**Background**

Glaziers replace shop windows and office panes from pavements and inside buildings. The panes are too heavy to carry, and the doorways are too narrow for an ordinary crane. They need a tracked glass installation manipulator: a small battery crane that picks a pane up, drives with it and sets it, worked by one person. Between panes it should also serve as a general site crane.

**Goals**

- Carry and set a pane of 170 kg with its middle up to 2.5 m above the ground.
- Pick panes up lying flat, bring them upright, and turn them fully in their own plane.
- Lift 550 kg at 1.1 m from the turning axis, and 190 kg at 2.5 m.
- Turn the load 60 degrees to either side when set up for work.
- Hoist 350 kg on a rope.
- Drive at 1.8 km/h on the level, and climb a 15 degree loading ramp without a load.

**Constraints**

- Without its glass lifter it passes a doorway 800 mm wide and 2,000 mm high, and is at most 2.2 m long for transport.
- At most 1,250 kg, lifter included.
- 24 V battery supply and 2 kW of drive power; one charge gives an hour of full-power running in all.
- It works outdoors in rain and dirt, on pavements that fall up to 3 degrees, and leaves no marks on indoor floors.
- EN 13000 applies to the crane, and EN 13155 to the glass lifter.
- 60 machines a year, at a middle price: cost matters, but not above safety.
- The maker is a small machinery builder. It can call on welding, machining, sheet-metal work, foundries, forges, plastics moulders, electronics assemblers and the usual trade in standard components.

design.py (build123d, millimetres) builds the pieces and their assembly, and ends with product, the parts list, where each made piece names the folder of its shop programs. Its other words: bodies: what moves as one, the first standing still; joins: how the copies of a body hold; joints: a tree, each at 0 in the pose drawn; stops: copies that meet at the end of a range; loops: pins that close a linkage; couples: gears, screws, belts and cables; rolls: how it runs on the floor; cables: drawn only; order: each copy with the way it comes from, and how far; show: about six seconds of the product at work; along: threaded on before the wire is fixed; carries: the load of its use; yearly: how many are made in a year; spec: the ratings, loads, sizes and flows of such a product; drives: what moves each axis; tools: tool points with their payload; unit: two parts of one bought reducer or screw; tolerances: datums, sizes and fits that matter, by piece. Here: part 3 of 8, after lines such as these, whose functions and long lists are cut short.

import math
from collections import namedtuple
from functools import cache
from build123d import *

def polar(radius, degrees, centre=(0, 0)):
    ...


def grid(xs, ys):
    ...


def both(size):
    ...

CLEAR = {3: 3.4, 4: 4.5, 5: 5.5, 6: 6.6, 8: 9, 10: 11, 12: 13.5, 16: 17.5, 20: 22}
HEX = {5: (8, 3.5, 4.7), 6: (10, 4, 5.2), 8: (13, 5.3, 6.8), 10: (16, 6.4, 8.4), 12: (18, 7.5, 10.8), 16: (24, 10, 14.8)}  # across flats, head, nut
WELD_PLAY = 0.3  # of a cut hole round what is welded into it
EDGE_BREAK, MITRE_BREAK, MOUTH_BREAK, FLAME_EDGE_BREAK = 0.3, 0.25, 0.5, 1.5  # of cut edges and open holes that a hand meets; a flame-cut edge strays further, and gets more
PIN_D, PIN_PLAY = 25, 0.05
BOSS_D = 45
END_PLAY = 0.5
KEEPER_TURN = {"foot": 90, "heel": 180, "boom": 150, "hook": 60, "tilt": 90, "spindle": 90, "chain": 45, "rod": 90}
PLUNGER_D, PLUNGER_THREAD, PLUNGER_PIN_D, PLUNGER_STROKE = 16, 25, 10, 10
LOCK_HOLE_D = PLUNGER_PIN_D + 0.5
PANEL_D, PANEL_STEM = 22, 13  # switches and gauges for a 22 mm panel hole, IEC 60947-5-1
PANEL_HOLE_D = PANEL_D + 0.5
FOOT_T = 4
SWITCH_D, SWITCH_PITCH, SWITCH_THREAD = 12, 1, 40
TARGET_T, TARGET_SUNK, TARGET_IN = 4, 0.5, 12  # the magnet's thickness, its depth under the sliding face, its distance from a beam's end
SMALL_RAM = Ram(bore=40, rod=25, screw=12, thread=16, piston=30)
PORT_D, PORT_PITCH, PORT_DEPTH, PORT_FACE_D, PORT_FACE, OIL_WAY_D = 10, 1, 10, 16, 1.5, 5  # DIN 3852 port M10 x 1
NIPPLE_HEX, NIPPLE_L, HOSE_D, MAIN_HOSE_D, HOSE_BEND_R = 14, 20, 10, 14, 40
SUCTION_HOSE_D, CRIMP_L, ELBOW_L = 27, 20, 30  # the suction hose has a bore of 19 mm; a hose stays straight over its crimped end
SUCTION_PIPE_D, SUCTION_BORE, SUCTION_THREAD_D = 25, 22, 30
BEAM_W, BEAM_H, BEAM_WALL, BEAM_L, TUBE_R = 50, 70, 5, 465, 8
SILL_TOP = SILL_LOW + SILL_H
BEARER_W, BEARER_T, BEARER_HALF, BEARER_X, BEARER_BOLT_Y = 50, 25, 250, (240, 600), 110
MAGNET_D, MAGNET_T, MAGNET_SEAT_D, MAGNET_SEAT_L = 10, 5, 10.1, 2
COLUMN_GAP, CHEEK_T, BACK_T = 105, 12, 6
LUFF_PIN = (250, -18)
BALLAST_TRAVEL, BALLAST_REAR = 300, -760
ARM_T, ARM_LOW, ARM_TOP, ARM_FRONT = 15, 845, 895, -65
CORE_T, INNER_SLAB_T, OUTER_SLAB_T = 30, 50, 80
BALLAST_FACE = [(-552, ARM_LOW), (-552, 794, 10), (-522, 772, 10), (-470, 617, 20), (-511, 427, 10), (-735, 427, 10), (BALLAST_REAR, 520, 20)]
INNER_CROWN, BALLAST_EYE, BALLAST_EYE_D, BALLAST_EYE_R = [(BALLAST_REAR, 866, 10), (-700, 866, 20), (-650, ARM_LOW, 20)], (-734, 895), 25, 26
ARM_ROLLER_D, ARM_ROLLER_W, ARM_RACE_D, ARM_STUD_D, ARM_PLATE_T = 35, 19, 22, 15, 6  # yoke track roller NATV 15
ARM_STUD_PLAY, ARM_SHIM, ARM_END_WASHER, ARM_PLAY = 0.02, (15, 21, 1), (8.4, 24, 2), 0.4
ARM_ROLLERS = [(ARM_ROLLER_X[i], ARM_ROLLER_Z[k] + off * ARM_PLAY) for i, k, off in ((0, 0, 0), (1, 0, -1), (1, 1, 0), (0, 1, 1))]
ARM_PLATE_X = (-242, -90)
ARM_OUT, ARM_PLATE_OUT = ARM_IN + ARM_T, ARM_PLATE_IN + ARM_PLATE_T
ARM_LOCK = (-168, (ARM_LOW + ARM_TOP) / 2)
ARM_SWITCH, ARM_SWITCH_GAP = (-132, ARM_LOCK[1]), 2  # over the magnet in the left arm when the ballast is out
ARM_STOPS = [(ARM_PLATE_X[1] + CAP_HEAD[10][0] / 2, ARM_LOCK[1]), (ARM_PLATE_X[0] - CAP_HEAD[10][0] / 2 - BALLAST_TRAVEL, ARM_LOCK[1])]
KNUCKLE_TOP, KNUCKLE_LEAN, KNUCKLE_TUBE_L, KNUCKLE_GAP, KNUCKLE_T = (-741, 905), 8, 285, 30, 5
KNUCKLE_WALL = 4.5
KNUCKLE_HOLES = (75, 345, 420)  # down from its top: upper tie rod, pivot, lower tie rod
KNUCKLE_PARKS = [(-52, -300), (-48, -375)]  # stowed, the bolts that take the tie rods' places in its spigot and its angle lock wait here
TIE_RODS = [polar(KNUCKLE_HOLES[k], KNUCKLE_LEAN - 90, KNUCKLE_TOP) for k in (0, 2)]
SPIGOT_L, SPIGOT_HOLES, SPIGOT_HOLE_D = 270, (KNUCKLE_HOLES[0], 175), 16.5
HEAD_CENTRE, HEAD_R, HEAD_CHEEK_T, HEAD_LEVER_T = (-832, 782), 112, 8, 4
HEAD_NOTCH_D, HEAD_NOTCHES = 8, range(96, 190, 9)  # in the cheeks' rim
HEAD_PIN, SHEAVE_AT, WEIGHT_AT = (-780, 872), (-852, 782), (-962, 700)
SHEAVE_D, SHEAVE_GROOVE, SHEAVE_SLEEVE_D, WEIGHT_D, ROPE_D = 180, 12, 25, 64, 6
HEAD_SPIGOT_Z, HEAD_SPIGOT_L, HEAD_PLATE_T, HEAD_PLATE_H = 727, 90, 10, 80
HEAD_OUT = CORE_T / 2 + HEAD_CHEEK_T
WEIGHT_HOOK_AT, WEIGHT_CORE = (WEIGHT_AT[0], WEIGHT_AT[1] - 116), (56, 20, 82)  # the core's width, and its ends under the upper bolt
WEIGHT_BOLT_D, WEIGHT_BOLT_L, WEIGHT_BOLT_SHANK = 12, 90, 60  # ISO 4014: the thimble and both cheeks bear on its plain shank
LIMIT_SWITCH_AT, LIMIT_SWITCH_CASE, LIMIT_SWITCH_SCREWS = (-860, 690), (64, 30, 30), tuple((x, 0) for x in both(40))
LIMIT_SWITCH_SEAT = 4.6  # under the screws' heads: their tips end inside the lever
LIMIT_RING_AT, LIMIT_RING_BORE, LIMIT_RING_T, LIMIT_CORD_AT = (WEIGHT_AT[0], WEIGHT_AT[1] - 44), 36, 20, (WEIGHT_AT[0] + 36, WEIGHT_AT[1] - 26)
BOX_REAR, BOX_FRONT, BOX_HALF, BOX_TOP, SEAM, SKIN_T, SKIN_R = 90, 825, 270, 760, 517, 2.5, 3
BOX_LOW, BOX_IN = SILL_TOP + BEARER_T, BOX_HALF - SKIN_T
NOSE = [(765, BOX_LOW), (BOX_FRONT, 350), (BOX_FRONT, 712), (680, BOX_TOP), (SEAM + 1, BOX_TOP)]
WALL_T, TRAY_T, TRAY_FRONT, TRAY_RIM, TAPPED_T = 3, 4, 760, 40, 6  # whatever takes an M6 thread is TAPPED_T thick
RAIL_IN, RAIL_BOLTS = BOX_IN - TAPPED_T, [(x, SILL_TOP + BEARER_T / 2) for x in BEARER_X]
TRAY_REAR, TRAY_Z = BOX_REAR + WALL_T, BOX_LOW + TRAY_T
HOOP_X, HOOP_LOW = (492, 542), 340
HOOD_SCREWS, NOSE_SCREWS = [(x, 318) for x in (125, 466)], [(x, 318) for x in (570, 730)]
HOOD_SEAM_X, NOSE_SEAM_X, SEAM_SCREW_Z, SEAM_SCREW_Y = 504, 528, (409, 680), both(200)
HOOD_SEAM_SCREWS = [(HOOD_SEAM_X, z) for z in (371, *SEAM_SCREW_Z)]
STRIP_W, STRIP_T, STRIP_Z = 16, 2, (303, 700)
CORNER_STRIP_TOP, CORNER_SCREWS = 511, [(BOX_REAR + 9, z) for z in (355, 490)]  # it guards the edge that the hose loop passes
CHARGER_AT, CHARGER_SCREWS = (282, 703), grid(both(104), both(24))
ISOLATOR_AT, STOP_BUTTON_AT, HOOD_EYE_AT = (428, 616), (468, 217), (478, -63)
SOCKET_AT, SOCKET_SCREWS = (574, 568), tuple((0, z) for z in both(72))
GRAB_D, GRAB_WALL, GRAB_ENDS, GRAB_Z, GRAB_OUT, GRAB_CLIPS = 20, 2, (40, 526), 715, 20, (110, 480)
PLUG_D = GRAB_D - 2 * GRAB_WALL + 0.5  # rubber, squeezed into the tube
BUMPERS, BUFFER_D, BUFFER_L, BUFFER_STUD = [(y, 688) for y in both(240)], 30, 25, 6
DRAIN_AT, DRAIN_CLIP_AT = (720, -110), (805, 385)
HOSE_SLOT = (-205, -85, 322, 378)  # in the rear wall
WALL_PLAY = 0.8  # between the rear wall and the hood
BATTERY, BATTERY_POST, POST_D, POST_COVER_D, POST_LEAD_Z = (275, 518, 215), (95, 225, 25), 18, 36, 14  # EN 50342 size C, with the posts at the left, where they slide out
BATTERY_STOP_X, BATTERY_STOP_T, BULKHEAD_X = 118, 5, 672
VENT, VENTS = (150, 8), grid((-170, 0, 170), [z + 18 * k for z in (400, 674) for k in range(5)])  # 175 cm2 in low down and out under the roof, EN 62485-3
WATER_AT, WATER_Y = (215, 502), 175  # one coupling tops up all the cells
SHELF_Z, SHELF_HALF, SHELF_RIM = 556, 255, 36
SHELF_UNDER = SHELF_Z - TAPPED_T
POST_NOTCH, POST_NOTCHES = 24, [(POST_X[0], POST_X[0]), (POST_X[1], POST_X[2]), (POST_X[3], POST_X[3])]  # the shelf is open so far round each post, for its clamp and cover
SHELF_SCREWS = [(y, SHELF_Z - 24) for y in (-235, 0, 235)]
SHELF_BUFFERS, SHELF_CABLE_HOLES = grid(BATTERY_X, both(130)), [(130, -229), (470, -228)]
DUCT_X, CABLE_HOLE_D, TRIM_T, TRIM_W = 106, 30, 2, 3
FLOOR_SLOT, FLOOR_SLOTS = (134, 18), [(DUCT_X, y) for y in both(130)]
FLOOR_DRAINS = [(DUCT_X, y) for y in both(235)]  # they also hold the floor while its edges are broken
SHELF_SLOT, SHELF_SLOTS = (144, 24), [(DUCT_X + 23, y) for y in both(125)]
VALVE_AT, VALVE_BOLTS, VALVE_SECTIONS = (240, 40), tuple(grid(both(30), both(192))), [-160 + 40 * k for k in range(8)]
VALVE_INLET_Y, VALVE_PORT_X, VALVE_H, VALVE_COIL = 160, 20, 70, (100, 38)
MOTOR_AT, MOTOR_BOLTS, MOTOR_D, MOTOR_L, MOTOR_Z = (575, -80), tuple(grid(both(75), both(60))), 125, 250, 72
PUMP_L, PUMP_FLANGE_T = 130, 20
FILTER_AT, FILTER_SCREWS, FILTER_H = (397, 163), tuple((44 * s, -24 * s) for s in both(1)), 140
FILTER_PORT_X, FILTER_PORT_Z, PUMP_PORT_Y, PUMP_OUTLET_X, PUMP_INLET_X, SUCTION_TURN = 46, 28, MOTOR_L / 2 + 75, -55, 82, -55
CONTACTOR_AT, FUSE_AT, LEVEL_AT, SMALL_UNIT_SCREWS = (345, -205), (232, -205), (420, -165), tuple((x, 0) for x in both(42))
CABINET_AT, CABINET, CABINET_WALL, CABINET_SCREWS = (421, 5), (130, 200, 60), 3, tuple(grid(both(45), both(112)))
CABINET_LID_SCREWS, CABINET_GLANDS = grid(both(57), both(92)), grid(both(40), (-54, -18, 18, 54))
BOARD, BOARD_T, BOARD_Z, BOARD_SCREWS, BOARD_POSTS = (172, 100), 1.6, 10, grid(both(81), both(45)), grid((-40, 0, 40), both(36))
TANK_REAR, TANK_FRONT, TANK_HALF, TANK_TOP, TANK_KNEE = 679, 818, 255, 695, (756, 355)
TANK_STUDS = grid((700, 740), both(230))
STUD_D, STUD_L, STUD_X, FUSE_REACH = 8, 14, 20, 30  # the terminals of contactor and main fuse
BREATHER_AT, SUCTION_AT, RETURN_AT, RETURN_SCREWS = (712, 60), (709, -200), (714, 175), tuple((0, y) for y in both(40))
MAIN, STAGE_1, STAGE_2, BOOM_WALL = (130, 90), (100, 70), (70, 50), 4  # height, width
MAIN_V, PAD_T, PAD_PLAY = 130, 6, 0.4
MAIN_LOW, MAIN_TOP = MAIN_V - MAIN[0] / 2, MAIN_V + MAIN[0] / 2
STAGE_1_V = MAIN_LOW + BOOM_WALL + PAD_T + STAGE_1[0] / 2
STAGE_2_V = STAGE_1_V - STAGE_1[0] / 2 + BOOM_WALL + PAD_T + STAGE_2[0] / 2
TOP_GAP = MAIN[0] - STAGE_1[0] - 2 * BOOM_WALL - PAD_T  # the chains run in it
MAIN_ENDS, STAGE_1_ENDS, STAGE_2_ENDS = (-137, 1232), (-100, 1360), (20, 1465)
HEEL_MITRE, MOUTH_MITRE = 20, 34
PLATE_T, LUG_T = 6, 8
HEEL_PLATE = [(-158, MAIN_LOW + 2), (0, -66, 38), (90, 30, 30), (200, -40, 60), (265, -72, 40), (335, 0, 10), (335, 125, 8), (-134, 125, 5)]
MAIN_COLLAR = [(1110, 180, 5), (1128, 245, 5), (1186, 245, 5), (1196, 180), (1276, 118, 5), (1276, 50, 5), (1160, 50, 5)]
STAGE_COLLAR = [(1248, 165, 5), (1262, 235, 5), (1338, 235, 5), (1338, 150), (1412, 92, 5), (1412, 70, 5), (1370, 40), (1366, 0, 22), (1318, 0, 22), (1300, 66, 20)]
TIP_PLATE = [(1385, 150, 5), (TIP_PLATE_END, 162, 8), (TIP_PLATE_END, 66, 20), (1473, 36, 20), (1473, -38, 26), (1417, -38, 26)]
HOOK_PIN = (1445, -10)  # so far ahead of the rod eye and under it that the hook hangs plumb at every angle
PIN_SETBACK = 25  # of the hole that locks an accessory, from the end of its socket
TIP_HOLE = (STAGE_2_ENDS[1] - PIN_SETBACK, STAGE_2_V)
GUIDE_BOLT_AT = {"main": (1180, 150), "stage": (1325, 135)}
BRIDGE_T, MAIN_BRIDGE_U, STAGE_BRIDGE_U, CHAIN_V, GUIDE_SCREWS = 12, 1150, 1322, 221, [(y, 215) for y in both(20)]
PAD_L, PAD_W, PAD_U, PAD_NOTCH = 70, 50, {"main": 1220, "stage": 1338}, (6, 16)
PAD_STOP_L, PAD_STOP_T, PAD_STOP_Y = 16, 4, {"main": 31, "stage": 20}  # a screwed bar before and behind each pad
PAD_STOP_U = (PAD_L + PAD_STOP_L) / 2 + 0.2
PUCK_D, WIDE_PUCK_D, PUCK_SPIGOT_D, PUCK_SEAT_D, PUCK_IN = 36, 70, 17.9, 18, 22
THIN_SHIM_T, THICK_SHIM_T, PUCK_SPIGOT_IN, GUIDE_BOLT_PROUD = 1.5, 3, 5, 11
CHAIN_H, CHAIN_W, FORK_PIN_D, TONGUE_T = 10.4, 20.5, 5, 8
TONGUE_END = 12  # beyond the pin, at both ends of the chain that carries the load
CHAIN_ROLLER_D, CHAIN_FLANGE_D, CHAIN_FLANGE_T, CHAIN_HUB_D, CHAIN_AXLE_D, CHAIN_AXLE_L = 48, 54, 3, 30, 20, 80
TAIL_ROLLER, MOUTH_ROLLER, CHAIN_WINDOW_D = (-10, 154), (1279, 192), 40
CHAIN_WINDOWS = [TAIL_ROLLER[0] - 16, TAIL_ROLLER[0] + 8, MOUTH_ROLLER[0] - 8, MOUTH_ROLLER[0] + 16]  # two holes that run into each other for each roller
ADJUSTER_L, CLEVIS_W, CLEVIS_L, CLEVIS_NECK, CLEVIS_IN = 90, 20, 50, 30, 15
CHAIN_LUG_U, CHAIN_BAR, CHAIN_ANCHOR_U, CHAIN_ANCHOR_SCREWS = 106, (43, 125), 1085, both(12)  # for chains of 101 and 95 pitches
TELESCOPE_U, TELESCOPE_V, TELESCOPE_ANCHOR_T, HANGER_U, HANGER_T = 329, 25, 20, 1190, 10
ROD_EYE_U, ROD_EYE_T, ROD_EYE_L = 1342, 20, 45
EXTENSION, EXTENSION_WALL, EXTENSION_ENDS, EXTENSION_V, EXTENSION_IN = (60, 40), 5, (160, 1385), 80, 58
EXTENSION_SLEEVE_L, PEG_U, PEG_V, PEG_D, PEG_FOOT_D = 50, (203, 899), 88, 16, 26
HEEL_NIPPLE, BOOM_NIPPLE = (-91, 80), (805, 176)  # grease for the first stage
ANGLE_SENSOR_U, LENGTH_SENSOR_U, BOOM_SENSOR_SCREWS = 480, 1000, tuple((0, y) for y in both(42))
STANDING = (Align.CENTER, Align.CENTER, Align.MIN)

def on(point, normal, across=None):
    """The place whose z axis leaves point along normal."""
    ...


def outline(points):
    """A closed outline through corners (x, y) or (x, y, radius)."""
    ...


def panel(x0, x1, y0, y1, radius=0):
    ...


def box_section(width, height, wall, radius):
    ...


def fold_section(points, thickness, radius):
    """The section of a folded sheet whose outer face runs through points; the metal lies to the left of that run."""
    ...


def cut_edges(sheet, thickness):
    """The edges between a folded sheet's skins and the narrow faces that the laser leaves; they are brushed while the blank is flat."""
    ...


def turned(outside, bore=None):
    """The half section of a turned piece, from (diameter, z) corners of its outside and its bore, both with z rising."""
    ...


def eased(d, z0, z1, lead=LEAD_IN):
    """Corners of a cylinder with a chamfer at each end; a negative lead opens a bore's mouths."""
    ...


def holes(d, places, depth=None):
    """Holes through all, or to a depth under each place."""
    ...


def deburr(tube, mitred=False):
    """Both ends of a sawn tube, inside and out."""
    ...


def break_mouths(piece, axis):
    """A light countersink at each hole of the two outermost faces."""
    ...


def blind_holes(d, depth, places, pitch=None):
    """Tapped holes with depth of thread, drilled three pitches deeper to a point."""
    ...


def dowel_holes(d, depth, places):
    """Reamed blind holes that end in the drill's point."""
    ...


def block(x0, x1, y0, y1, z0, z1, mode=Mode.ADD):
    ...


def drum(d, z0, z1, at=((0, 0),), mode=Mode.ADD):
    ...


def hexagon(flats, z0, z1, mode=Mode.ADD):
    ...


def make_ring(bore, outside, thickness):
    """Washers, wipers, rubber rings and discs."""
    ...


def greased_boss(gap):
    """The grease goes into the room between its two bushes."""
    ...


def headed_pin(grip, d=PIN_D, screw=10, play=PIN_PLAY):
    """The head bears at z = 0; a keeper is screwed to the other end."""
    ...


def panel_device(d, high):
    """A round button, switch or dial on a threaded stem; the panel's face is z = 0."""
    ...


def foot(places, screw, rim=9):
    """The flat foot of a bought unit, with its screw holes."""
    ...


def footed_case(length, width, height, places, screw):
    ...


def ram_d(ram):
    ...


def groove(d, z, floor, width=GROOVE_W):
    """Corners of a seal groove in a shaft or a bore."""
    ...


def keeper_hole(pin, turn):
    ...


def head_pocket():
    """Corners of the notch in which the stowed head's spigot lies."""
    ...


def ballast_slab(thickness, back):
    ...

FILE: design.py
@cache
def make_ballast_core():
    """The middle slab, with the lifting eye and the tongue for the winch head."""
    (x, z), top, front = HEAD_PIN, BALLAST_EYE[1] + BALLAST_EYE_R, BALLAST_EYE[0] + BALLAST_EYE_R
    tongue = [(BALLAST_REAR, z - 20, 3), (x - 20, z - 20, 18), (x - 20, z + 20, 18), (BALLAST_REAR, z + 20, 3)]
    eye = [(BALLAST_REAR, top, 24), (front, top, 24), (front, INNER_CROWN[1][1] + 4, 10)]
    with BuildPart() as part:
        add(ballast_slab(CORE_T, head_pocket() + tongue + eye + INNER_CROWN[2:]))
        holes(CLEAR[16], [HEAD_PIN])
        holes(BALLAST_EYE_D, [BALLAST_EYE])
        break_mouths(part.part, Axis.Z)
    return part.part


@cache
def make_ballast_arm():
    with BuildPart() as part:
        extrude(outline([(ARM_FRONT, ARM_TOP, 5), (ARM_FRONT, ARM_LOW, 5), (*BALLAST_FACE[0], 8), *BALLAST_FACE[1:], (BALLAST_REAR, ARM_TOP + 20, 10),
                         (-690, ARM_TOP + 20, 20), (-660, ARM_TOP, 20)]), ARM_T)
        holes(CLEAR[16], TIE_RODS)
        holes(LOCK_HOLE_D, [ARM_LOCK, (ARM_LOCK[0] - BALLAST_TRAVEL, ARM_LOCK[1])])
        dowel_holes(MAGNET_SEAT_D, TARGET_T + TARGET_SUNK, [on((*ARM_SWITCH, 0), (0, 0, -1))])
        holes(10, ARM_STOPS)
    return part.part


@cache
def make_arm_roller():
    """The outer ring; its needles are left out."""
    with BuildPart() as part:
        revolve(turned(eased(ARM_ROLLER_D, 0.5, ARM_ROLLER_W - 0.5, 0.6), [(ARM_RACE_D + 0.05, z) for z in (0.5, ARM_ROLLER_W - 0.5)]), Axis.Z)
    return part.part


@cache
def make_arm_roller_race():
    with BuildPart() as part:
        drum(ARM_RACE_D, 0, ARM_ROLLER_W)
        for z in (0, ARM_ROLLER_W - 0.45):
            drum(ARM_RACE_D + 5, z, z + 0.45)
        Hole(ARM_STUD_D / 2)
    return part.part


def make_arm_stud():
    """Goes through the cheek from inside, and carries a roller and the guide plate."""
    return headed_pin(ARM_PLATE_OUT - COLUMN_GAP / 2 - END_PLAY, ARM_STUD_D, 8, ARM_STUD_PLAY)


@cache
def spacer(outside, bore, length):
    with BuildPart() as part:
        revolve(turned(eased(outside, 0, length, 0.4), [(bore, 0), (bore, length)]), Axis.Z)
    return part.part


@cache
def make_arm_guide_plate():
    rear, front = ARM_PLATE_X
    with BuildPart() as part:
        extrude(outline([(rear, 805, 22), (front, 805, 10), (front, 935, 10), (-145, 935, 20), (rear, 875, 6)]), ARM_PLATE_T)
        holes(ARM_STUD_D + 0.5, ARM_ROLLERS[:3])
        holes(SWITCH_D, [ARM_SWITCH])
        holes(PLUNGER_D, [ARM_LOCK])
    return part.part


@cache
def make_knuckle_socket():
    """The angled section butts against the boom's tip, on its spigot; its arm takes the hand extension."""
    with BuildPart() as part:
        extrude(box_section(*STAGE_2, KNUCKLE_WALL, TUBE_R), KNUCKLE_TUBE_L)
        holes(CLEAR[16], [on((0, 0, KNUCKLE_HOLES[0]), (0, 1, 0))])
    return part.part


def make_knuckle_spigot():
    """Stowed inside the socket; for work it is drawn out by one hole and pinned in the boom's tip."""
    with BuildPart() as part:
        extrude(box_section(*EXTENSION, EXTENSION_WALL, TUBE_R), SPIGOT_L)
        holes(SPIGOT_HOLE_D, [on((0, 0, z), (0, 1, 0)) for z in SPIGOT_HOLES])
    return part.part


@cache
def make_knuckle_arm():
    start = KNUCKLE_TUBE_L + KNUCKLE_GAP
    with BuildPart() as part:
        extrude(Plane.XY.offset(start) * box_section(*STAGE_2, KNUCKLE_WALL, TUBE_R), KNUCKLE_TUBE_L)
        holes(CLEAR[16], [on((0, 0, z), (0, 1, 0)) for z in (*KNUCKLE_HOLES[1:], start + KNUCKLE_TUBE_L - PIN_SETBACK)])
    return part.part


@cache
def make_knuckle_cheek():
    """y runs up the section from its top; the second hole sets the arm at 30 degrees."""
    first, pivot, lock = KNUCKLE_HOLES
    with BuildPart() as part:
        extrude(outline([(-24, 25 - first, 10), (24, 25 - first, 10), (24, -170), (44, -245, 20), (30, -lock - 24, 15), (-62, -lock - 18, 15), (-76, -280, 30),
                         (-46, -160, 20), (-24, -140)]), KNUCKLE_T)
        holes(CLEAR[16], [(0, -first), (0, -pivot), (0, -lock), polar(lock - pivot, -120, (0, -pivot)), *KNUCKLE_PARKS])
    return part.part


@cache
def make_head_cheek():
    with BuildPart() as part:
        with BuildSketch():
            with Locations(HEAD_CENTRE):
                Circle(HEAD_R)
            add(panel(HEAD_CENTRE[0], BALLAST_REAR, HEAD_CENTRE[1], HEAD_CENTRE[1] + HEAD_R))
            add(panel(BALLAST_REAR, 0, 0, 2 * HEAD_CENTRE[1]), mode=Mode.SUBTRACT)
        extrude(amount=HEAD_CHEEK_T)
        holes(CLEAR[16], [SHEAVE_AT, HEAD_PIN])
        holes(HEAD_NOTCH_D, [polar(HEAD_R, angle, HEAD_CENTRE) for angle in HEAD_NOTCHES])
    return part.part


def make_head_plate():
    """Butts against the boom's tip."""
    with BuildPart() as part:
        extrude(panel(*both(HEAD_PLATE_H / 2), *both(HEAD_OUT + 4), 4), HEAD_PLATE_T)
    return part.part


def make_head_spigot():
    with BuildPart() as part:
        extrude(box_section(*EXTENSION, EXTENSION_WALL, TUBE_R), HEAD_SPIGOT_L)
        holes(SPIGOT_HOLE_D, [on((0, 0, PIN_SETBACK), (0, 1, 0))])
    return part.part


@cache
def make_head_lever():
    """Clamped by the sheave's bolt, the pair keeps the rope on the sheave, carries the hoist limit switch, and holds the stowed weights."""
    with BuildPart() as part:
        extrude(outline([(-785, 650, 10), (-785, 803, 15), (-875, 803, 15), (-875, 752, 15), (-980, 720, 12), (-980, 668, 12)]), HEAD_LEVER_T)
        holes(CLEAR[16], [SHEAVE_AT])
        holes(CLEAR[WEIGHT_BOLT_D], [WEIGHT_AT])
        holes(4, about(LIMIT_SWITCH_AT, LIMIT_SWITCH_SCREWS))
    return part.part


@cache
def make_head_sheave():
    half, throat, root = CORE_T / 2 - END_PLAY / 2, ROPE_D / 2 + 0.3, SHEAVE_D - 2 * SHEAVE_GROOVE
    skin = eased(SHEAVE_D, -half, half)
    with BuildPart() as part:
        revolve(turned([*skin[:2], (SHEAVE_D, -2 * throat), (root, -throat), (root, throat), (SHEAVE_D, 2 * throat), *skin[2:]],
                       eased(SHEAVE_SLEEVE_D, -half, half, -0.5)), Axis.Z)
    return part.part


def make_sheave_sleeve():
    return spacer(SHEAVE_SLEEVE_D - 0.15, 16.5, CORE_T)


@cache
def make_hook_weight():
    """One of its two cheeks."""
    with BuildPart() as part:
        with BuildSketch():
            SlotCenterPoint((WEIGHT_AT[0], (WEIGHT_AT[1] + WEIGHT_HOOK_AT[1]) / 2), WEIGHT_AT, WEIGHT_D)
        extrude(amount=HEAD_CHEEK_T)
        holes(CLEAR[WEIGHT_BOLT_D], [WEIGHT_AT])
        holes(CLEAR[16], [WEIGHT_HOOK_AT])
    return part.part


def make_weight_core():
    (x, z), (width, top, low) = WEIGHT_AT, WEIGHT_CORE
    with BuildPart() as part:
        extrude(panel(x - width / 2, x + width / 2, z - low, z - top, 6), CORE_T)
    return part.part


def make_limit_ring():
    """The rope's thimble passes its bore; the hook weight doesn't."""
    with BuildPart() as part:
        with BuildSketch():
            with Locations(LIMIT_RING_AT):
                Circle(WEIGHT_D / 2)
            for lug in (WEIGHT_AT, LIMIT_CORD_AT):
                SlotCenterPoint(((lug[0] + LIMIT_RING_AT[0]) / 2, (lug[1] + LIMIT_RING_AT[1]) / 2), lug, 28)
        extrude(amount=LIMIT_RING_T)
        holes(LIMIT_RING_BORE, [LIMIT_RING_AT])
        holes(CLEAR[WEIGHT_BOLT_D], [WEIGHT_AT])
        holes(CLEAR[6], [LIMIT_CORD_AT])
    return part.part


def make_hoist_limit_switch():
    """Its cord leaves through the trumpet underneath, at any angle of the boom."""
    _, width, height = LIMIT_SWITCH_CASE
    with BuildPart() as part:
        add(footed_case(*LIMIT_SWITCH_CASE, LIMIT_SWITCH_SCREWS, 4))
        with Locations(*[(x, y, FOOT_T) for x, y in LIMIT_SWITCH_SCREWS]):
            add(make_ring(CLEAR[4], 10, LIMIT_SWITCH_SEAT - FOOT_T))
        with Locations(on((0, -width / 2, height / 2), (0, -1, 0))):
            Cone(5, 9, 10, align=STANDING)
    return part.part


# ======== Power box; a piece that is folded in end view runs along z, which is the machine's x ========


def side_holes(d, places):
    """Through both flanks of such a piece, at places (x, z) of the side view."""
    holes(d, [on((0, z, x), (1, 0, 0)) for x, z in places])


def level_holes(d, height, places):
    """Through its top or its bottom, at places (x, y) of the plan."""
    holes(d, [on((y, height + 5, x), (0, 1, 0)) for x, y in places], 15)


def about(centre, places):
    return [(centre[0] + x, centre[1] + y) for x, y in places]


def hose_slot():
    return panel(*HOSE_SLOT, 15)


def edge_trim(opening, sheet):
    """A rubber U-section round an opening in a sheet whose underside is z = 0."""
    rim, clear = offset(opening, TRIM_W), offset(opening, -TRIM_T)
    with BuildPart() as part:
        extrude(opening, sheet)
        extrude(rim, -TRIM_T)
        extrude(Plane.XY.offset(sheet) * rim, TRIM_T)
        extrude(clear, sheet + TRIM_T, both=True, mode=Mode.SUBTRACT)
    return part.part


def make_wall_trim():
    return edge_trim(hose_slot(), WALL_T)


def make_floor_trim():
    return edge_trim(SlotOverall(*FLOOR_SLOT, rotation=90), TRAY_T)


def make_shelf_trim():
    return edge_trim(SlotOverall(*SHELF_SLOT, rotation=90), TAPPED_T)


def make_shelf_grommet():
    return edge_trim(Circle(CABLE_HOLE_D / 2), TAPPED_T)

def make_box_floor():
    with BuildPart() as part:
        with BuildSketch():
            add(panel(TRAY_REAR, TRAY_FRONT, *both(RAIL_IN)))
            with Locations(*FLOOR_SLOTS):
                SlotOverall(*FLOOR_SLOT, rotation=90, mode=Mode.SUBTRACT)
        extrude(amount=TRAY_T)
        holes(CLEAR[8], TANK_STUDS + FLOOR_DRAINS)
        holes(26, [DRAIN_AT])
    return part.part


def make_floor_rim():
    """Welded along the floor's right edge."""
    with BuildPart() as part:
        extrude(panel(TRAY_REAR, TRAY_FRONT, BOX_LOW, BOX_LOW + TRAY_RIM, 3), TAPPED_T)
        holes(6, HOOD_SCREWS + NOSE_SCREWS)
    return part.part


def make_side_rail():
    """Bolted along the left edge; with it off, the batteries slide out from under the shelf."""
    with BuildPart() as part:
        with BuildSketch():
            add(panel(TRAY_REAR, TRAY_FRONT, BOX_LOW, BOX_LOW + TRAY_RIM, 3))
            for x in BEARER_X:
                add(panel(x - BEARER_W / 2, x + BEARER_W / 2, SILL_TOP, BOX_LOW + 10, 5))
        extrude(amount=TAPPED_T)
        holes(6, HOOD_SCREWS + NOSE_SCREWS)
        holes(CLEAR[8], RAIL_BOLTS)
    return part.part


def make_box_rear_wall():
    with BuildPart() as part:
        with BuildSketch():
            add(panel(*both(BOX_IN - WALL_PLAY), BOX_LOW, BOX_TOP - SKIN_T, SKIN_R + 1))
            add(hose_slot(), mode=Mode.SUBTRACT)
            with Locations(*VENTS):
                SlotOverall(*VENT, mode=Mode.SUBTRACT)
        extrude(amount=WALL_T)
        holes(PANEL_HOLE_D, [WATER_AT])
        holes(CLEAR[6], SHELF_SCREWS)
    return part.part


def make_bulkhead():
    with BuildPart() as part:
        extrude(panel(*both(SHELF_HALF), TRAY_Z, SHELF_Z), WALL_T)
        holes(CLEAR[6], SHELF_SCREWS)
    return part.part


def make_battery_stop():
    with BuildPart() as part:
        extrude(outline([(-55, 0), (55, 0), (55, 40, 8), (-55, 40, 8)]), BATTERY_STOP_T)
    return part.part


def make_shelf():
    """Its top face is z = 0."""
    with BuildPart() as part:
        extrude(Plane.XZ * fold_section([(BULKHEAD_X, -SHELF_RIM), (BULKHEAD_X, 0), (TRAY_REAR, 0), (TRAY_REAR, -SHELF_RIM)], TAPPED_T, TAPPED_T), SHELF_HALF, both=True)
        holes(6, [on((BULKHEAD_X + 1, y, z - SHELF_Z), (1, 0, 0)) for y, z in SHELF_SCREWS], BULKHEAD_X)
        holes(CLEAR[8], about(VALVE_AT, VALVE_BOLTS) + about(MOTOR_AT, MOTOR_BOLTS))
        holes(6, SHELF_BUFFERS + about(FILTER_AT, FILTER_SCREWS))
        holes(5, about(CABINET_AT, CABINET_SCREWS) + [at for centre in (CONTACTOR_AT, FUSE_AT, LEVEL_AT) for at in about(centre, SMALL_UNIT_SCREWS)])
        holes(CABLE_HOLE_D, SHELF_CABLE_HOLES)
        with BuildSketch():
            with Locations(*SHELF_SLOTS):
                SlotOverall(*SHELF_SLOT, rotation=90)
            for rear, front in POST_NOTCHES:
                add(panel(rear - POST_NOTCH, front + POST_NOTCH, BATTERY_POST[1] - POST_NOTCH, SHELF_HALF + 10, 10))
        extrude(amount=-TAPPED_T, mode=Mode.SUBTRACT)
    return part.part


def arch(half, top, low, thickness, radius):
    return fold_section([(half, low), (half, top), (-half, top), (-half, low)], thickness, radius)


def make_hood(brushed=True):
    with BuildPart() as part:
        extrude(Plane.XY.offset(BOX_REAR) * arch(BOX_HALF, BOX_TOP, BOX_LOW, SKIN_T, SKIN_R), SEAM - BOX_REAR)
        if brushed:
            chamfer(cut_edges(part.part, SKIN_T), EDGE_BREAK)
        side_holes(CLEAR[6], HOOD_SCREWS + HOOD_SEAM_SCREWS)
        level_holes(CLEAR[6], BOX_TOP, [(HOOD_SEAM_X, y) for y in SEAM_SCREW_Y])
        level_holes(PANEL_HOLE_D, BOX_TOP, [STOP_BUTTON_AT])
        for d, places in ((CLEAR[5], about(CHARGER_AT, CHARGER_SCREWS) + CORNER_SCREWS), (CLEAR[6], [(x, GRAB_Z) for x in GRAB_CLIPS]), (PANEL_HOLE_D, [ISOLATOR_AT])):
            holes(d, [on((-BOX_HALF, z, x), (-1, 0, 0)) for x, z in places], 2 * SKIN_T)
    return part.part


def make_seam_hoop():
    with BuildPart() as part:
        extrude(Plane.XY.offset(HOOP_X[0]) * arch(BOX_IN, BOX_TOP - SKIN_T, HOOP_LOW, TAPPED_T, TAPPED_T), HOOP_X[1] - HOOP_X[0])
        side_holes(6, HOOD_SEAM_SCREWS + [(NOSE_SEAM_X, z) for z in SEAM_SCREW_Z])
        level_holes(6, BOX_TOP - SKIN_T, grid((HOOD_SEAM_X, NOSE_SEAM_X), SEAM_SCREW_Y))
    return part.part


def make_nose_left_side():
    with BuildPart() as part:
        extrude(outline([NOSE[0], *[(*corner, SKIN_R + SKIN_T) for corner in NOSE[1:-1]], NOSE[-1], (NOSE[-1][0], BOX_LOW)]), SKIN_T)
        holes(CLEAR[6], NOSE_SCREWS + [(NOSE_SEAM_X, z) for z in SEAM_SCREW_Z])
    return part.part


def make_nose_right_side():
    with BuildPart() as part:
        add(make_nose_left_side())
        holes(CLEAR[5], about(SOCKET_AT, SOCKET_SCREWS) + [DRAIN_CLIP_AT])
        holes(16, [(SOCKET_AT[0], SOCKET_AT[1] + 30)])
    return part.part


def make_nose_skin(brushed=True):
    """In side view."""
    with BuildPart() as part:
        extrude(fold_section(NOSE, SKIN_T, SKIN_R), BOX_IN, both=True)
        if brushed:
            chamfer(cut_edges(part.part, SKIN_T), EDGE_BREAK)
        holes(CLEAR[6], [on((NOSE_SEAM_X, BOX_TOP, y), (0, 1, 0)) for y in SEAM_SCREW_Y], 2 * SKIN_T)
        holes(CLEAR[6], [on((BOX_FRONT, z, y), (1, 0, 0)) for y, z in BUMPERS], 2 * SKIN_T)
    return part.part


def make_seam_strip():
    with BuildPart() as part:
        extrude(panel(NOSE_SEAM_X - STRIP_W / 2, NOSE_SEAM_X + STRIP_W / 2, *STRIP_Z, 4), STRIP_T)
        holes(CLEAR[6], [(NOSE_SEAM_X, z) for z in SEAM_SCREW_Z])
    return part.part


def make_corner_strip():
    with BuildPart() as part:
        extrude(panel(BOX_REAR, BOX_REAR + STRIP_W, STRIP_Z[0], CORNER_STRIP_TOP, 4), STRIP_T)
        holes(CLEAR[5], CORNER_SCREWS)
    return part.part


def make_hood_eye():
    with BuildPart() as part:
        with BuildSketch():
            add(outline([(-45, 0), (45, 0), (45, 42, 18), (-45, 42, 18)]))
            add(panel(*both(36), 7, 33, 9), mode=Mode.SUBTRACT)
        extrude(amount=PLATE_T)
    return part.part


def make_grab_rail():
    with BuildPart() as part:
        drum(GRAB_D, *GRAB_ENDS)
        drum(GRAB_D - 2 * GRAB_WALL, *GRAB_ENDS, mode=Mode.SUBTRACT)
    return part.part


def make_rail_knob():
    """Its plug is pushed into the tube, whose end is z = 0."""
    with BuildPart() as part:
        revolve(turned([*eased(PLUG_D, -20, 0)[:2], (PLUG_D, 0), (24, 0), (32, 8), (32, 18), (22, 27)]), Axis.Z)
    return part.part


def make_rail_plug():
    with BuildPart() as part:
        revolve(turned([*eased(PLUG_D, -12, 0)[:2], (PLUG_D, 0), (GRAB_D, 0), *eased(GRAB_D, 0, 3)[2:]]), Axis.Z)
    return part.part


@cache
def pipe_clip(bore, out, width):
    """The wall is z = 0; the pipe runs along x."""
    with BuildPart() as part:
        drum(0.8 * bore, 0, out)
        with Locations(on((0, 0, out), (1, 0, 0))):
            Cylinder(bore / 2 + 4, width)
            Hole(bore / 2)
    return part.part


@cache
def make_rail_clip():
    with BuildPart() as part:
        add(pipe_clip(GRAB_D, GRAB_OUT, 24))
        drum(6, 0, 8, mode=Mode.SUBTRACT)
    return part.part


def make_drain_clip():
    with BuildPart() as part:
        add(pipe_clip(HOSE_D + 2, 12, 24))
        drum(5, -8, 0)
    return part.part


@cache
def make_buffer():
    with BuildPart() as part:
        revolve(turned([(6, -BUFFER_STUD), (6, 0), (BUFFER_D, 0), *eased(BUFFER_D, 0, BUFFER_L + 0.4, 3)[2:]]), Axis.Z)
    return part.part


@cache
def make_battery():
    length, width, height = BATTERY
    x, y, post = BATTERY_POST
    with BuildPart() as part:
        extrude(panel(*both(length / 2), *both(width / 2), 10), height)
        extrude(panel(*both(40), -230, 190, 10), SHELF_UNDER - BUFFER_L - TRAY_Z)  # the cover of the six filling plugs, which a hose links
        drum(POST_D, height, height + post, [(x, y), (-x, y)])
    return part.part


@cache
def make_post_cover():
    """Pushed over a post and its clamp; the lead leaves along x."""
    with BuildPart() as part:
        revolve(turned([(POST_COVER_D, 0), *eased(POST_COVER_D, 0, BATTERY_POST[2] + 3, 3)[2:]]), Axis.Z)
        drum(POST_D - 0.5, 0, BATTERY_POST[2], mode=Mode.SUBTRACT)
        with Locations(on((0, 0, POST_LEAD_Z), (1, 0, 0))):
            Cylinder(6, POST_COVER_D, align=STANDING, mode=Mode.SUBTRACT)
    return part.part


def make_valve_block():
    reach, coil_z = VALVE_COIL
    with BuildPart() as part:
        foot(VALVE_BOLTS, 8, 12)
        block(*both(45), *both(180), 0, VALVE_H - 6)
        for y in (*VALVE_SECTIONS, VALVE_INLET_Y):
            block(*both(45), y - 19, y + 19, 0, VALVE_H)
            drum(MAIN_HOSE_D if y == VALVE_INLET_Y else HOSE_D, VALVE_H, VALVE_H + NIPPLE_L, [(x, y) for x in both(VALVE_PORT_X)])
            with Locations(on((0, y, coil_z), (1, 0, 0))):
                Cylinder(18, 2 * reach)
    return part.part


def pump_screws(out):
    return [on((s * 42, MOTOR_L / 2 + out, MOTOR_Z + s * 24), (0, 1, 0)) for s in both(1)]


def make_pump_motor():
    with BuildPart() as part:
        foot(MOTOR_BOLTS, 8)
        block(*both(40), *both(69), 0, 30)
        with Locations(on((0, 0, MOTOR_Z), (0, 1, 0))):
            Cylinder(MOTOR_D / 2, MOTOR_L)
        drum(10, MOTOR_Z, MOTOR_Z + MOTOR_D / 2 + 15, [(x, -95) for x in both(18)])
        holes(8, pump_screws(0), 14)
    return part.part


def elbow(d, start, knee, outlet):
    """A fitting that leaves start, and turns at knee toward outlet."""
    run = Vector(knee) - Vector(start)
    with Locations(on(start, run)):
        Cylinder(d / 2 + 2, run.length + d / 2 + 2, align=STANDING)
    with Locations(on(knee, outlet)):
        Cylinder(d / 2, ELBOW_L, align=STANDING)


def make_gear_pumps():
    flange = Plane((0, MOTOR_L / 2, MOTOR_Z), x_dir=(1, 0, 0), z_dir=(0, 1, 0))
    with BuildPart() as part:
        with BuildSketch(flange):
            Circle(55)
        extrude(amount=PUMP_FLANGE_T)
        holes(CLEAR[8], pump_screws(PUMP_FLANGE_T))
        with BuildSketch(flange):
            RectangleRounded(70, 84, 12)
        extrude(amount=PUMP_L)
        elbow(MAIN_HOSE_D, (0, PUMP_PORT_Y, MOTOR_Z), (PUMP_OUTLET_X, PUMP_PORT_Y, MOTOR_Z), (0, 0, 1))
        elbow(SUCTION_HOSE_D, (0, PUMP_PORT_Y, MOTOR_Z), (PUMP_INLET_X, PUMP_PORT_Y, MOTOR_Z), (0, -1, 0))
    return part.part


def make_pressure_filter():
    with BuildPart() as part:
        foot(FILTER_SCREWS, 6)
        block(*both(34), *both(34), 0, 50)
        revolve(turned([(60, 50), (60, FILTER_H - 16), (40, FILTER_H - 8), (22, FILTER_H - 8), (22, FILTER_H)]), Axis.Z)
        for x in both(FILTER_PORT_X):
            elbow(MAIN_HOSE_D, (0, 0, FILTER_PORT_Z), (x, 0, FILTER_PORT_Z), (0, 0, 1))
    return part.part


@cache
def studded_case(height):
    with BuildPart() as part:
        add(footed_case(64, 44, height, SMALL_UNIT_SCREWS, 5))
        drum(STUD_D, height, height + STUD_L, [(x, 0) for x in both(STUD_X)])
    return part.part


@cache
def make_terminal_fuse():
    """Its link is screwed onto a terminal at the origin; the lead leaves from the top of the fuse."""
    with BuildPart() as part:
        block(-9, 9, -9, FUSE_REACH + 10, 0, 2)
        hexagon(HEX[STUD_D][0], 0, 8)
        Hole(STUD_D / 2)
        block(-10, 10, FUSE_REACH - 11, FUSE_REACH + 11, 2, 14)
    return part.part


def make_level_sensor():
    return footed_case(60, 30, 22, SMALL_UNIT_SCREWS, 5)


def make_cabinet():
    length, width, height = CABINET
    board_screws = [(y, x) for x, y in BOARD_SCREWS]
    with BuildPart() as part:
        foot(CABINET_SCREWS, 5)
        extrude(panel(*both(length / 2), *both(width / 2), 8), height)
        extrude(Plane.XY.offset(FOOT_T) * panel(*both(length / 2 - CABINET_WALL), *both(width / 2 - CABINET_WALL), 5), height, mode=Mode.SUBTRACT)
        drum(12, 0, height, CABINET_LID_SCREWS)
        drum(7, 0, BOARD_Z, board_screws + [(y, x) for x, y in BOARD_POSTS])
        drum(4, height - 12, height, CABINET_LID_SCREWS, Mode.SUBTRACT)
        drum(3, 2, BOARD_Z, board_screws, Mode.SUBTRACT)
    return part.part


def make_cabinet_lid():
    with BuildPart() as part:
        extrude(panel(*both(CABINET[0] / 2), *both(CABINET[1] / 2), 8), CABINET_WALL)
        holes(CLEAR[4], CABINET_LID_SCREWS)
        holes(26, CABINET_GLANDS)
    return part.part


def make_control_board():
    with BuildPart() as part:
        extrude(panel(*both(BOARD[0] / 2), *both(BOARD[1] / 2)), BOARD_T)
        holes(3.2, BOARD_SCREWS)
    return part.part


def make_charger():
    """The wall is z = 0."""
    with BuildPart() as part:
        block(*both(116), *both(36), 0, 48)
        with GridLocations(12, 0, 19, 1):
            Box(3, 72, 60, align=STANDING)
        drum(5, 0, 10, CHARGER_SCREWS, Mode.SUBTRACT)
    return part.part


def make_isolator():
    with BuildPart() as part:
        add(panel_device(64, 22))
        with BuildSketch():
            SlotCenterPoint((6, -14), (-6, 14), 14)
        extrude(amount=42)
    return part.part


def make_stop_button():
    with BuildPart() as part:
        revolve(turned([(PANEL_D, -PANEL_STEM), (PANEL_D, 0), (30, 0), (30, 10), (20, 12), (20, 20), (40, 22), (40, 30), (28, 36)]), Axis.Z)
    return part.part


def make_charge_socket():
    with BuildPart() as part:
        add(footed_case(66, 126, 30, SOCKET_SCREWS, 5))
        block(33, 52, *both(24), 0, 24)  # the catch of its flap
    return part.part


def make_tank_back():
    with BuildPart() as part:
        extrude(fold_section([(TANK_REAR, TANK_TOP), (TANK_REAR, TRAY_Z), (TANK_KNEE[0], TRAY_Z), (TANK_FRONT, TANK_KNEE[1]), (TANK_FRONT, TANK_KNEE[1] + 25)],
                             WALL_T, WALL_T), TANK_HALF, both=True)
        holes(PORT_D, [on((DRAIN_AT[0], TRAY_Z, -DRAIN_AT[1]), (0, -1, 0))], 2 * WALL_T)
    return part.part


def make_tank_front():
    with BuildPart() as part:
        extrude(panel(*both(TANK_HALF), TANK_KNEE[1] + 25, TANK_TOP), WALL_T)
    return part.part


@cache
def make_tank_end():
    r = 2 * WALL_T
    with BuildPart() as part:
        extrude(outline([(TANK_REAR, TANK_TOP), (TANK_REAR, TRAY_Z, r), (TANK_KNEE[0], TRAY_Z, r), (TANK_FRONT, TANK_KNEE[1], r), (TANK_FRONT, TANK_TOP)]), WALL_T)
    return part.part


def make_tank_lid():
    with BuildPart() as part:
        extrude(panel(TANK_REAR, TANK_FRONT, *both(TANK_HALF + WALL_T)), TAPPED_T)
        holes(PANEL_D, [BREATHER_AT])
        holes(SUCTION_THREAD_D, [SUCTION_AT])
        holes(52, [RETURN_AT])
        holes(6, about(RETURN_AT, RETURN_SCREWS))
    return part.part


def make_suction_pipe():
    with BuildPart() as part:
        drum(SUCTION_PIPE_D, -350, 0)
        drum(SUCTION_THREAD_D, -10, 0)
        hexagon(36, 0, 36)
        with Locations(on((0, 0, 20), (-1, 0, 0))):
            Cylinder(SUCTION_HOSE_D / 2, 35, align=STANDING)
        drum(SUCTION_BORE, -350, 31, mode=Mode.SUBTRACT)
    return part.part


def make_return_filter():
    with BuildPart() as part:
        foot(RETURN_SCREWS, 6)
        drum(50, -150, 0)
        revolve(turned([(62, 0), (62, 26), (50, 32)]), Axis.Z)
        with Locations(on((0, 0, 16), (-1, 0, 0))):
            Cylinder(MAIN_HOSE_D / 2, 50, align=STANDING)
    return part.part


# ======== Boom; a tube stands along z, with x upward on the boom ========


def boom_tube(size, ends, rear=0, front=0):
    """A rectangular tube; a positive mitre shortens its top."""
    with BuildPart() as part:
        extrude(Plane.XY.offset(ends[0] - size[0]) * box_section(*size, BOOM_WALL, TUBE_R), ends[1] - ends[0] + 2 * size[0])
        for z, mitre, k in ((ends[0], rear, 1), (ends[1], front, -1)):
            split(bisect_by=Plane((0, 0, z), z_dir=(-math.sin(math.radians(mitre)), 0, k * math.cos(math.radians(mitre)))))
        deburr(part.part, rear or front)
    return part.part


def through_sides(d, middle, *places):
    holes(d, [on((v - middle, 0, u), (0, 1, 0)) for u, v in places])


def through_wall(d, wall, size, places):
    """Holes in one wall: "top", "bottom" or "left"; places are (along, across)."""
    frames = {"top": lambda u, w: on((size[0] / 2, -w, u), (1, 0, 0)), "bottom": lambda u, w: on((-size[0] / 2, -w, u), (-1, 0, 0)), "left": lambda u,
              w: on((w, -size[1] / 2, u), (0, -1, 0))}
    holes(d, [frames[wall](*place) for place in places], 2 * BOOM_WALL)


def pad_screws(mouth):
    return grid([PAD_U[mouth] + u for u in both(PAD_STOP_U)], both(PAD_STOP_Y[mouth]))


def puck_seats(tail):
    holes(PUCK_SEAT_D, [on((0, 0, tail + PUCK_IN), axis) for axis in ((1, 0, 0), (0, 1, 0))])


@cache
def make_main_tube():
    with BuildPart() as part:
        add(boom_tube(MAIN, MAIN_ENDS, HEEL_MITRE, MOUTH_MITRE))
        through_sides(CLEAR[16], MAIN_V, GUIDE_BOLT_AT["main"])
        through_sides(8, MAIN_V, HEEL_NIPPLE)
        through_sides(6, MAIN_V, BOOM_NIPPLE)
        through_wall(CLEAR[6], "bottom", MAIN, pad_screws("main"))
        through_wall(CLEAR[8], "top", MAIN, [(CHAIN_ANCHOR_U + u, 0) for u in CHAIN_ANCHOR_SCREWS])
        through_wall(4, "left", MAIN, [(u, v) for u in (ANGLE_SENSOR_U, LENGTH_SENSOR_U) for _, v in BOOM_SENSOR_SCREWS])
    return part.part


@cache
def make_first_stage_tube():
    with BuildPart() as part:
        add(boom_tube(STAGE_1, STAGE_1_ENDS, 0, MOUTH_MITRE))
        puck_seats(STAGE_1_ENDS[0])
        through_sides(CLEAR[16], STAGE_1_V, GUIDE_BOLT_AT["stage"])
        through_sides(CHAIN_AXLE_D, STAGE_1_V, TAIL_ROLLER)
        through_wall(CHAIN_WINDOW_D, "top", STAGE_1, [(u, 0) for u in CHAIN_WINDOWS])
        through_wall(CLEAR[6], "bottom", STAGE_1, pad_screws("stage"))
    return part.part


@cache
def make_second_stage_tube():
    with BuildPart() as part:
        add(boom_tube(STAGE_2, STAGE_2_ENDS))
        puck_seats(STAGE_2_ENDS[0])
        through_sides(CLEAR[16], STAGE_2_V, TIP_HOLE)
    return part.part


@cache
def make_heel_plate():
    with BuildPart() as part:
        extrude(outline(HEEL_PLATE), PLATE_T)
        Hole((BOSS_D + WELD_PLAY) / 2)
        holes(PIN_D, [LUFF_PIN])
        holes(6, [keeper_hole(LUFF_PIN, KEEPER_TURN["boom"]), HEEL_NIPPLE])
        holes(PEG_FOOT_D + 10, [(PEG_U[0], PEG_V)])
    return part.part


@cache
def make_heel_cover():
    with BuildPart() as part:
        extrude(panel(*both(MAIN[0] / 2 / math.cos(math.radians(HEEL_MITRE)) - 2), *both(MAIN[1] / 2 - 2), 6), BOOM_WALL)
        holes(8, [(-55, 0)])  # drain
    return part.part


@cache
def make_rod_boss():
    return greased_boss(MAIN[1])


def make_boom_pin():
    return headed_pin(MAIN[1] + 2 * PLATE_T + END_PLAY)


@cache
def make_main_collar():
    with BuildPart() as part:
        extrude(outline(MAIN_COLLAR), PLATE_T)
        holes(16, [GUIDE_BOLT_AT["main"]])
    return part.part


@cache
def make_stage_collar():
    with BuildPart() as part:
        extrude(outline(STAGE_COLLAR), PLATE_T)
        holes(16, [GUIDE_BOLT_AT["stage"]])
        holes(CHAIN_AXLE_D, [MOUTH_ROLLER])
        holes(6, [keeper_hole(MOUTH_ROLLER, KEEPER_TURN["chain"]), keeper_hole((ROD_EYE_U, TELESCOPE_V), KEEPER_TURN["rod"])])
        holes(PIN_D, [(ROD_EYE_U, TELESCOPE_V)])
    return part.part


def collar_bridge(width, low, top):
    with BuildPart() as part:
        extrude(panel(*both(width / 2), low, top), BRIDGE_T)
        holes(6, GUIDE_SCREWS)
        holes(CLEAR[10], [(0, CHAIN_V)])
    return part.part


def make_main_bridge():
    return collar_bridge(MAIN[1], MAIN_TOP, 240)


def make_stage_bridge():
    return collar_bridge(STAGE_1[1], 190, 232)


@cache
def make_rope_guide():
    with BuildPart() as part:
        with BuildSketch():
            add(outline([(-30, 202, 5), (30, 202, 5), (30, 235, 10), (14, 258), (-14, 258), (-30, 235, 10)]))
            with Locations((0, 282)):
                Circle(30)
                Circle(20, mode=Mode.SUBTRACT)
            add(panel(*both(ROPE_D / 2 + 1), 282, 320), mode=Mode.SUBTRACT)
        extrude(amount=PLATE_T)
        holes(CLEAR[6], GUIDE_SCREWS)
        holes(CLEAR[10], [(0, CHAIN_V)])
    return part.part


@cache
def make_tip_plate():
    with BuildPart() as part:
        extrude(outline(TIP_PLATE), PLATE_T)
        holes(PIN_D, [HOOK_PIN])
        holes(6, [keeper_hole(HOOK_PIN, KEEPER_TURN["hook"])])
        holes(CLEAR[16], [TIP_HOLE])
    return part.part


def make_hook_pin():
    return headed_pin(STAGE_2[1] + 2 * PLATE_T + END_PLAY)


@cache
def slide_puck(gap, shim, d=PUCK_D):
    """Its spigot goes through its shims, into the wall of the inner tube."""
    with BuildPart() as part:
        revolve(turned([*eased(PUCK_SPIGOT_D, -PUCK_SPIGOT_IN, 0, 0.5)[:2], (PUCK_SPIGOT_D, shim), (d, shim), *eased(d, 0, gap - PAD_PLAY)[2:]]), Axis.Z)
    return part.part


def make_thin_puck():
    return slide_puck(PAD_T, THIN_SHIM_T)


def make_thick_puck():
    return slide_puck(TOP_GAP, THICK_SHIM_T)


def make_wide_puck():
    """It carries the first stage's tail, and reaches out to the main tube's corners."""
    return slide_puck(TOP_GAP, THICK_SHIM_T, WIDE_PUCK_D)


@cache
def make_mouth_pad():
    depth, width = PAD_NOTCH
    with BuildPart() as part:
        with BuildSketch():
            add(panel(*both(PAD_L / 2), *both(PAD_W / 2), 4))
            with Locations(*[(u, 0) for u in both(PAD_L / 2)]):
                RectangleRounded(2 * depth, width + 0.5, 2, mode=Mode.SUBTRACT)
        extrude(amount=PAD_T)
    return part.part


@cache
def pad_stop(mouth):
    """Its tongue lies along +x, in the pad's notch."""
    depth, width = PAD_NOTCH
    with BuildPart() as part:
        with BuildSketch():
            add(panel(*both(PAD_STOP_L / 2), *both(PAD_STOP_Y[mouth] + 6), 3))
            add(panel(0, PAD_STOP_L / 2 + depth, *both(width / 2), 3))
        extrude(amount=PAD_STOP_T)
        holes(6, [(0, y) for y in both(PAD_STOP_Y[mouth])])
    return part.part


def make_main_pad_stop():
    return pad_stop("main")


def make_stage_pad_stop():
    return pad_stop("stage")


@cache
def make_guide_bolt():
    with BuildPart() as part:
        drum(16, PAD_PLAY - PLATE_T - BOOM_WALL - PAD_T, GUIDE_BOLT_PROUD)
        hexagon(8, GUIDE_BOLT_PROUD - 6, GUIDE_BOLT_PROUD, Mode.SUBTRACT)
    return part.part


@cache
def chain_roller(gap):
    half, tread = (gap - END_PLAY) / 2, math.ceil(CHAIN_W + 1) / 2
    hub, rim = eased(CHAIN_HUB_D, -half, half), tread + CHAIN_FLANGE_T
    flanges = eased(CHAIN_FLANGE_D, -rim, rim)
    with BuildPart() as part:
        revolve(turned([*hub[:2], (CHAIN_HUB_D, -rim), *flanges[:2], *groove(CHAIN_FLANGE_D, 0, CHAIN_ROLLER_D, 2 * tread), *flanges[2:], (CHAIN_HUB_D, rim), *hub[2:]],
                       eased(CHAIN_AXLE_D + 0.1, -half, half, -0.5)), Axis.Z)
    return part.part


def make_tail_roller():
    return chain_roller(STAGE_1[1] - 2 * BOOM_WALL)


def make_mouth_roller():
    return chain_roller(STAGE_1[1])


def make_mouth_axle():
    return headed_pin(STAGE_1[1] + 2 * PLATE_T + END_PLAY, CHAIN_AXLE_D)


@cache
def make_dowel(d, length):
    with BuildPart() as part:
        revolve(turned(eased(d, 0, length, 0.5)), Axis.Z)
    return part.part


@cache
def make_chain_lug():
    """The chain's end link is pinned through it."""
    with BuildPart() as part:
        extrude(outline([(-25, 0), (25, 0), (25, 14, 5), (-5, 14, 10)]), TONGUE_T)
        holes(FORK_PIN_D, [(25 - TONGUE_END, 7.5)])
    return part.part


def make_chain_bar():
    """Welded across the second stage's tail; the return chain's end link is pinned through its tongue, at the origin."""
    half, tongue = STAGE_2[1] / 2 - BOOM_WALL, TONGUE_T / 2
    with BuildPart() as part:
        extrude(outline([(-7, -tongue), (13, -tongue, 2), (13, -half), (33, -half), (33, half), (13, half), (13, tongue, 2), (-7, tongue)]), BRIDGE_T)
        holes(FORK_PIN_D, [on((0, 0, BRIDGE_T / 2), (0, 1, 0))])
    return part.part


@cache
def make_chain_anchor():
    with BuildPart() as part:
        extrude(outline([(24, -12, 3), (24, 12, 3), (-24, 12, 3), (-24, 4), (-40, 4), (-40, -4), (-24, -4), (-24, -12, 3)]), BRIDGE_T)
        holes(8, [(u, 0) for u in CHAIN_ANCHOR_SCREWS])
        holes(FORK_PIN_D, [on((-33, 0, BRIDGE_T / 2), (0, 1, 0))])
    return part.part


def make_chain_clevis():
    """The adjuster draws it along x; the chain's end link is pinned through its tongue."""
    half, neck = CLEVIS_W / 2, CLEVIS_NECK
    with BuildPart() as part:
        extrude(outline([(0, -half), (neck, -half, 3), (neck, -4), (CLEVIS_L, -4), (CLEVIS_L, 4), (neck, 4), (neck, half, 3), (0, half)]), CLEVIS_W)
        blind_holes(10, CLEVIS_IN + 5, [on((0, 0, half), (-1, 0, 0))])
        holes(FORK_PIN_D, [on((CLEVIS_L - TONGUE_END, 0, half), (0, 1, 0))])
    return part.part


@cache
def make_telescope_anchor():
    with BuildPart() as part:
        extrude(panel(*both(MAIN[1] / 2), 2, MAIN_LOW), TELESCOPE_ANCHOR_T)
        holes(CLEAR[12], [(0, TELESCOPE_V)])
    return part.part


@cache
def make_barrel_hanger():
    half = MAIN[1] / 2
    with BuildPart() as part:
        extrude(outline([(-half, MAIN_LOW), (-half, 40, 10), (-30, TELESCOPE_V - 37, 25), (30, TELESCOPE_V - 37, 25), (half, 40, 10), (half, MAIN_LOW)]), HANGER_T)
        holes(ram_d(SMALL_RAM) + 0.6, [(0, TELESCOPE_V)])
    return part.part
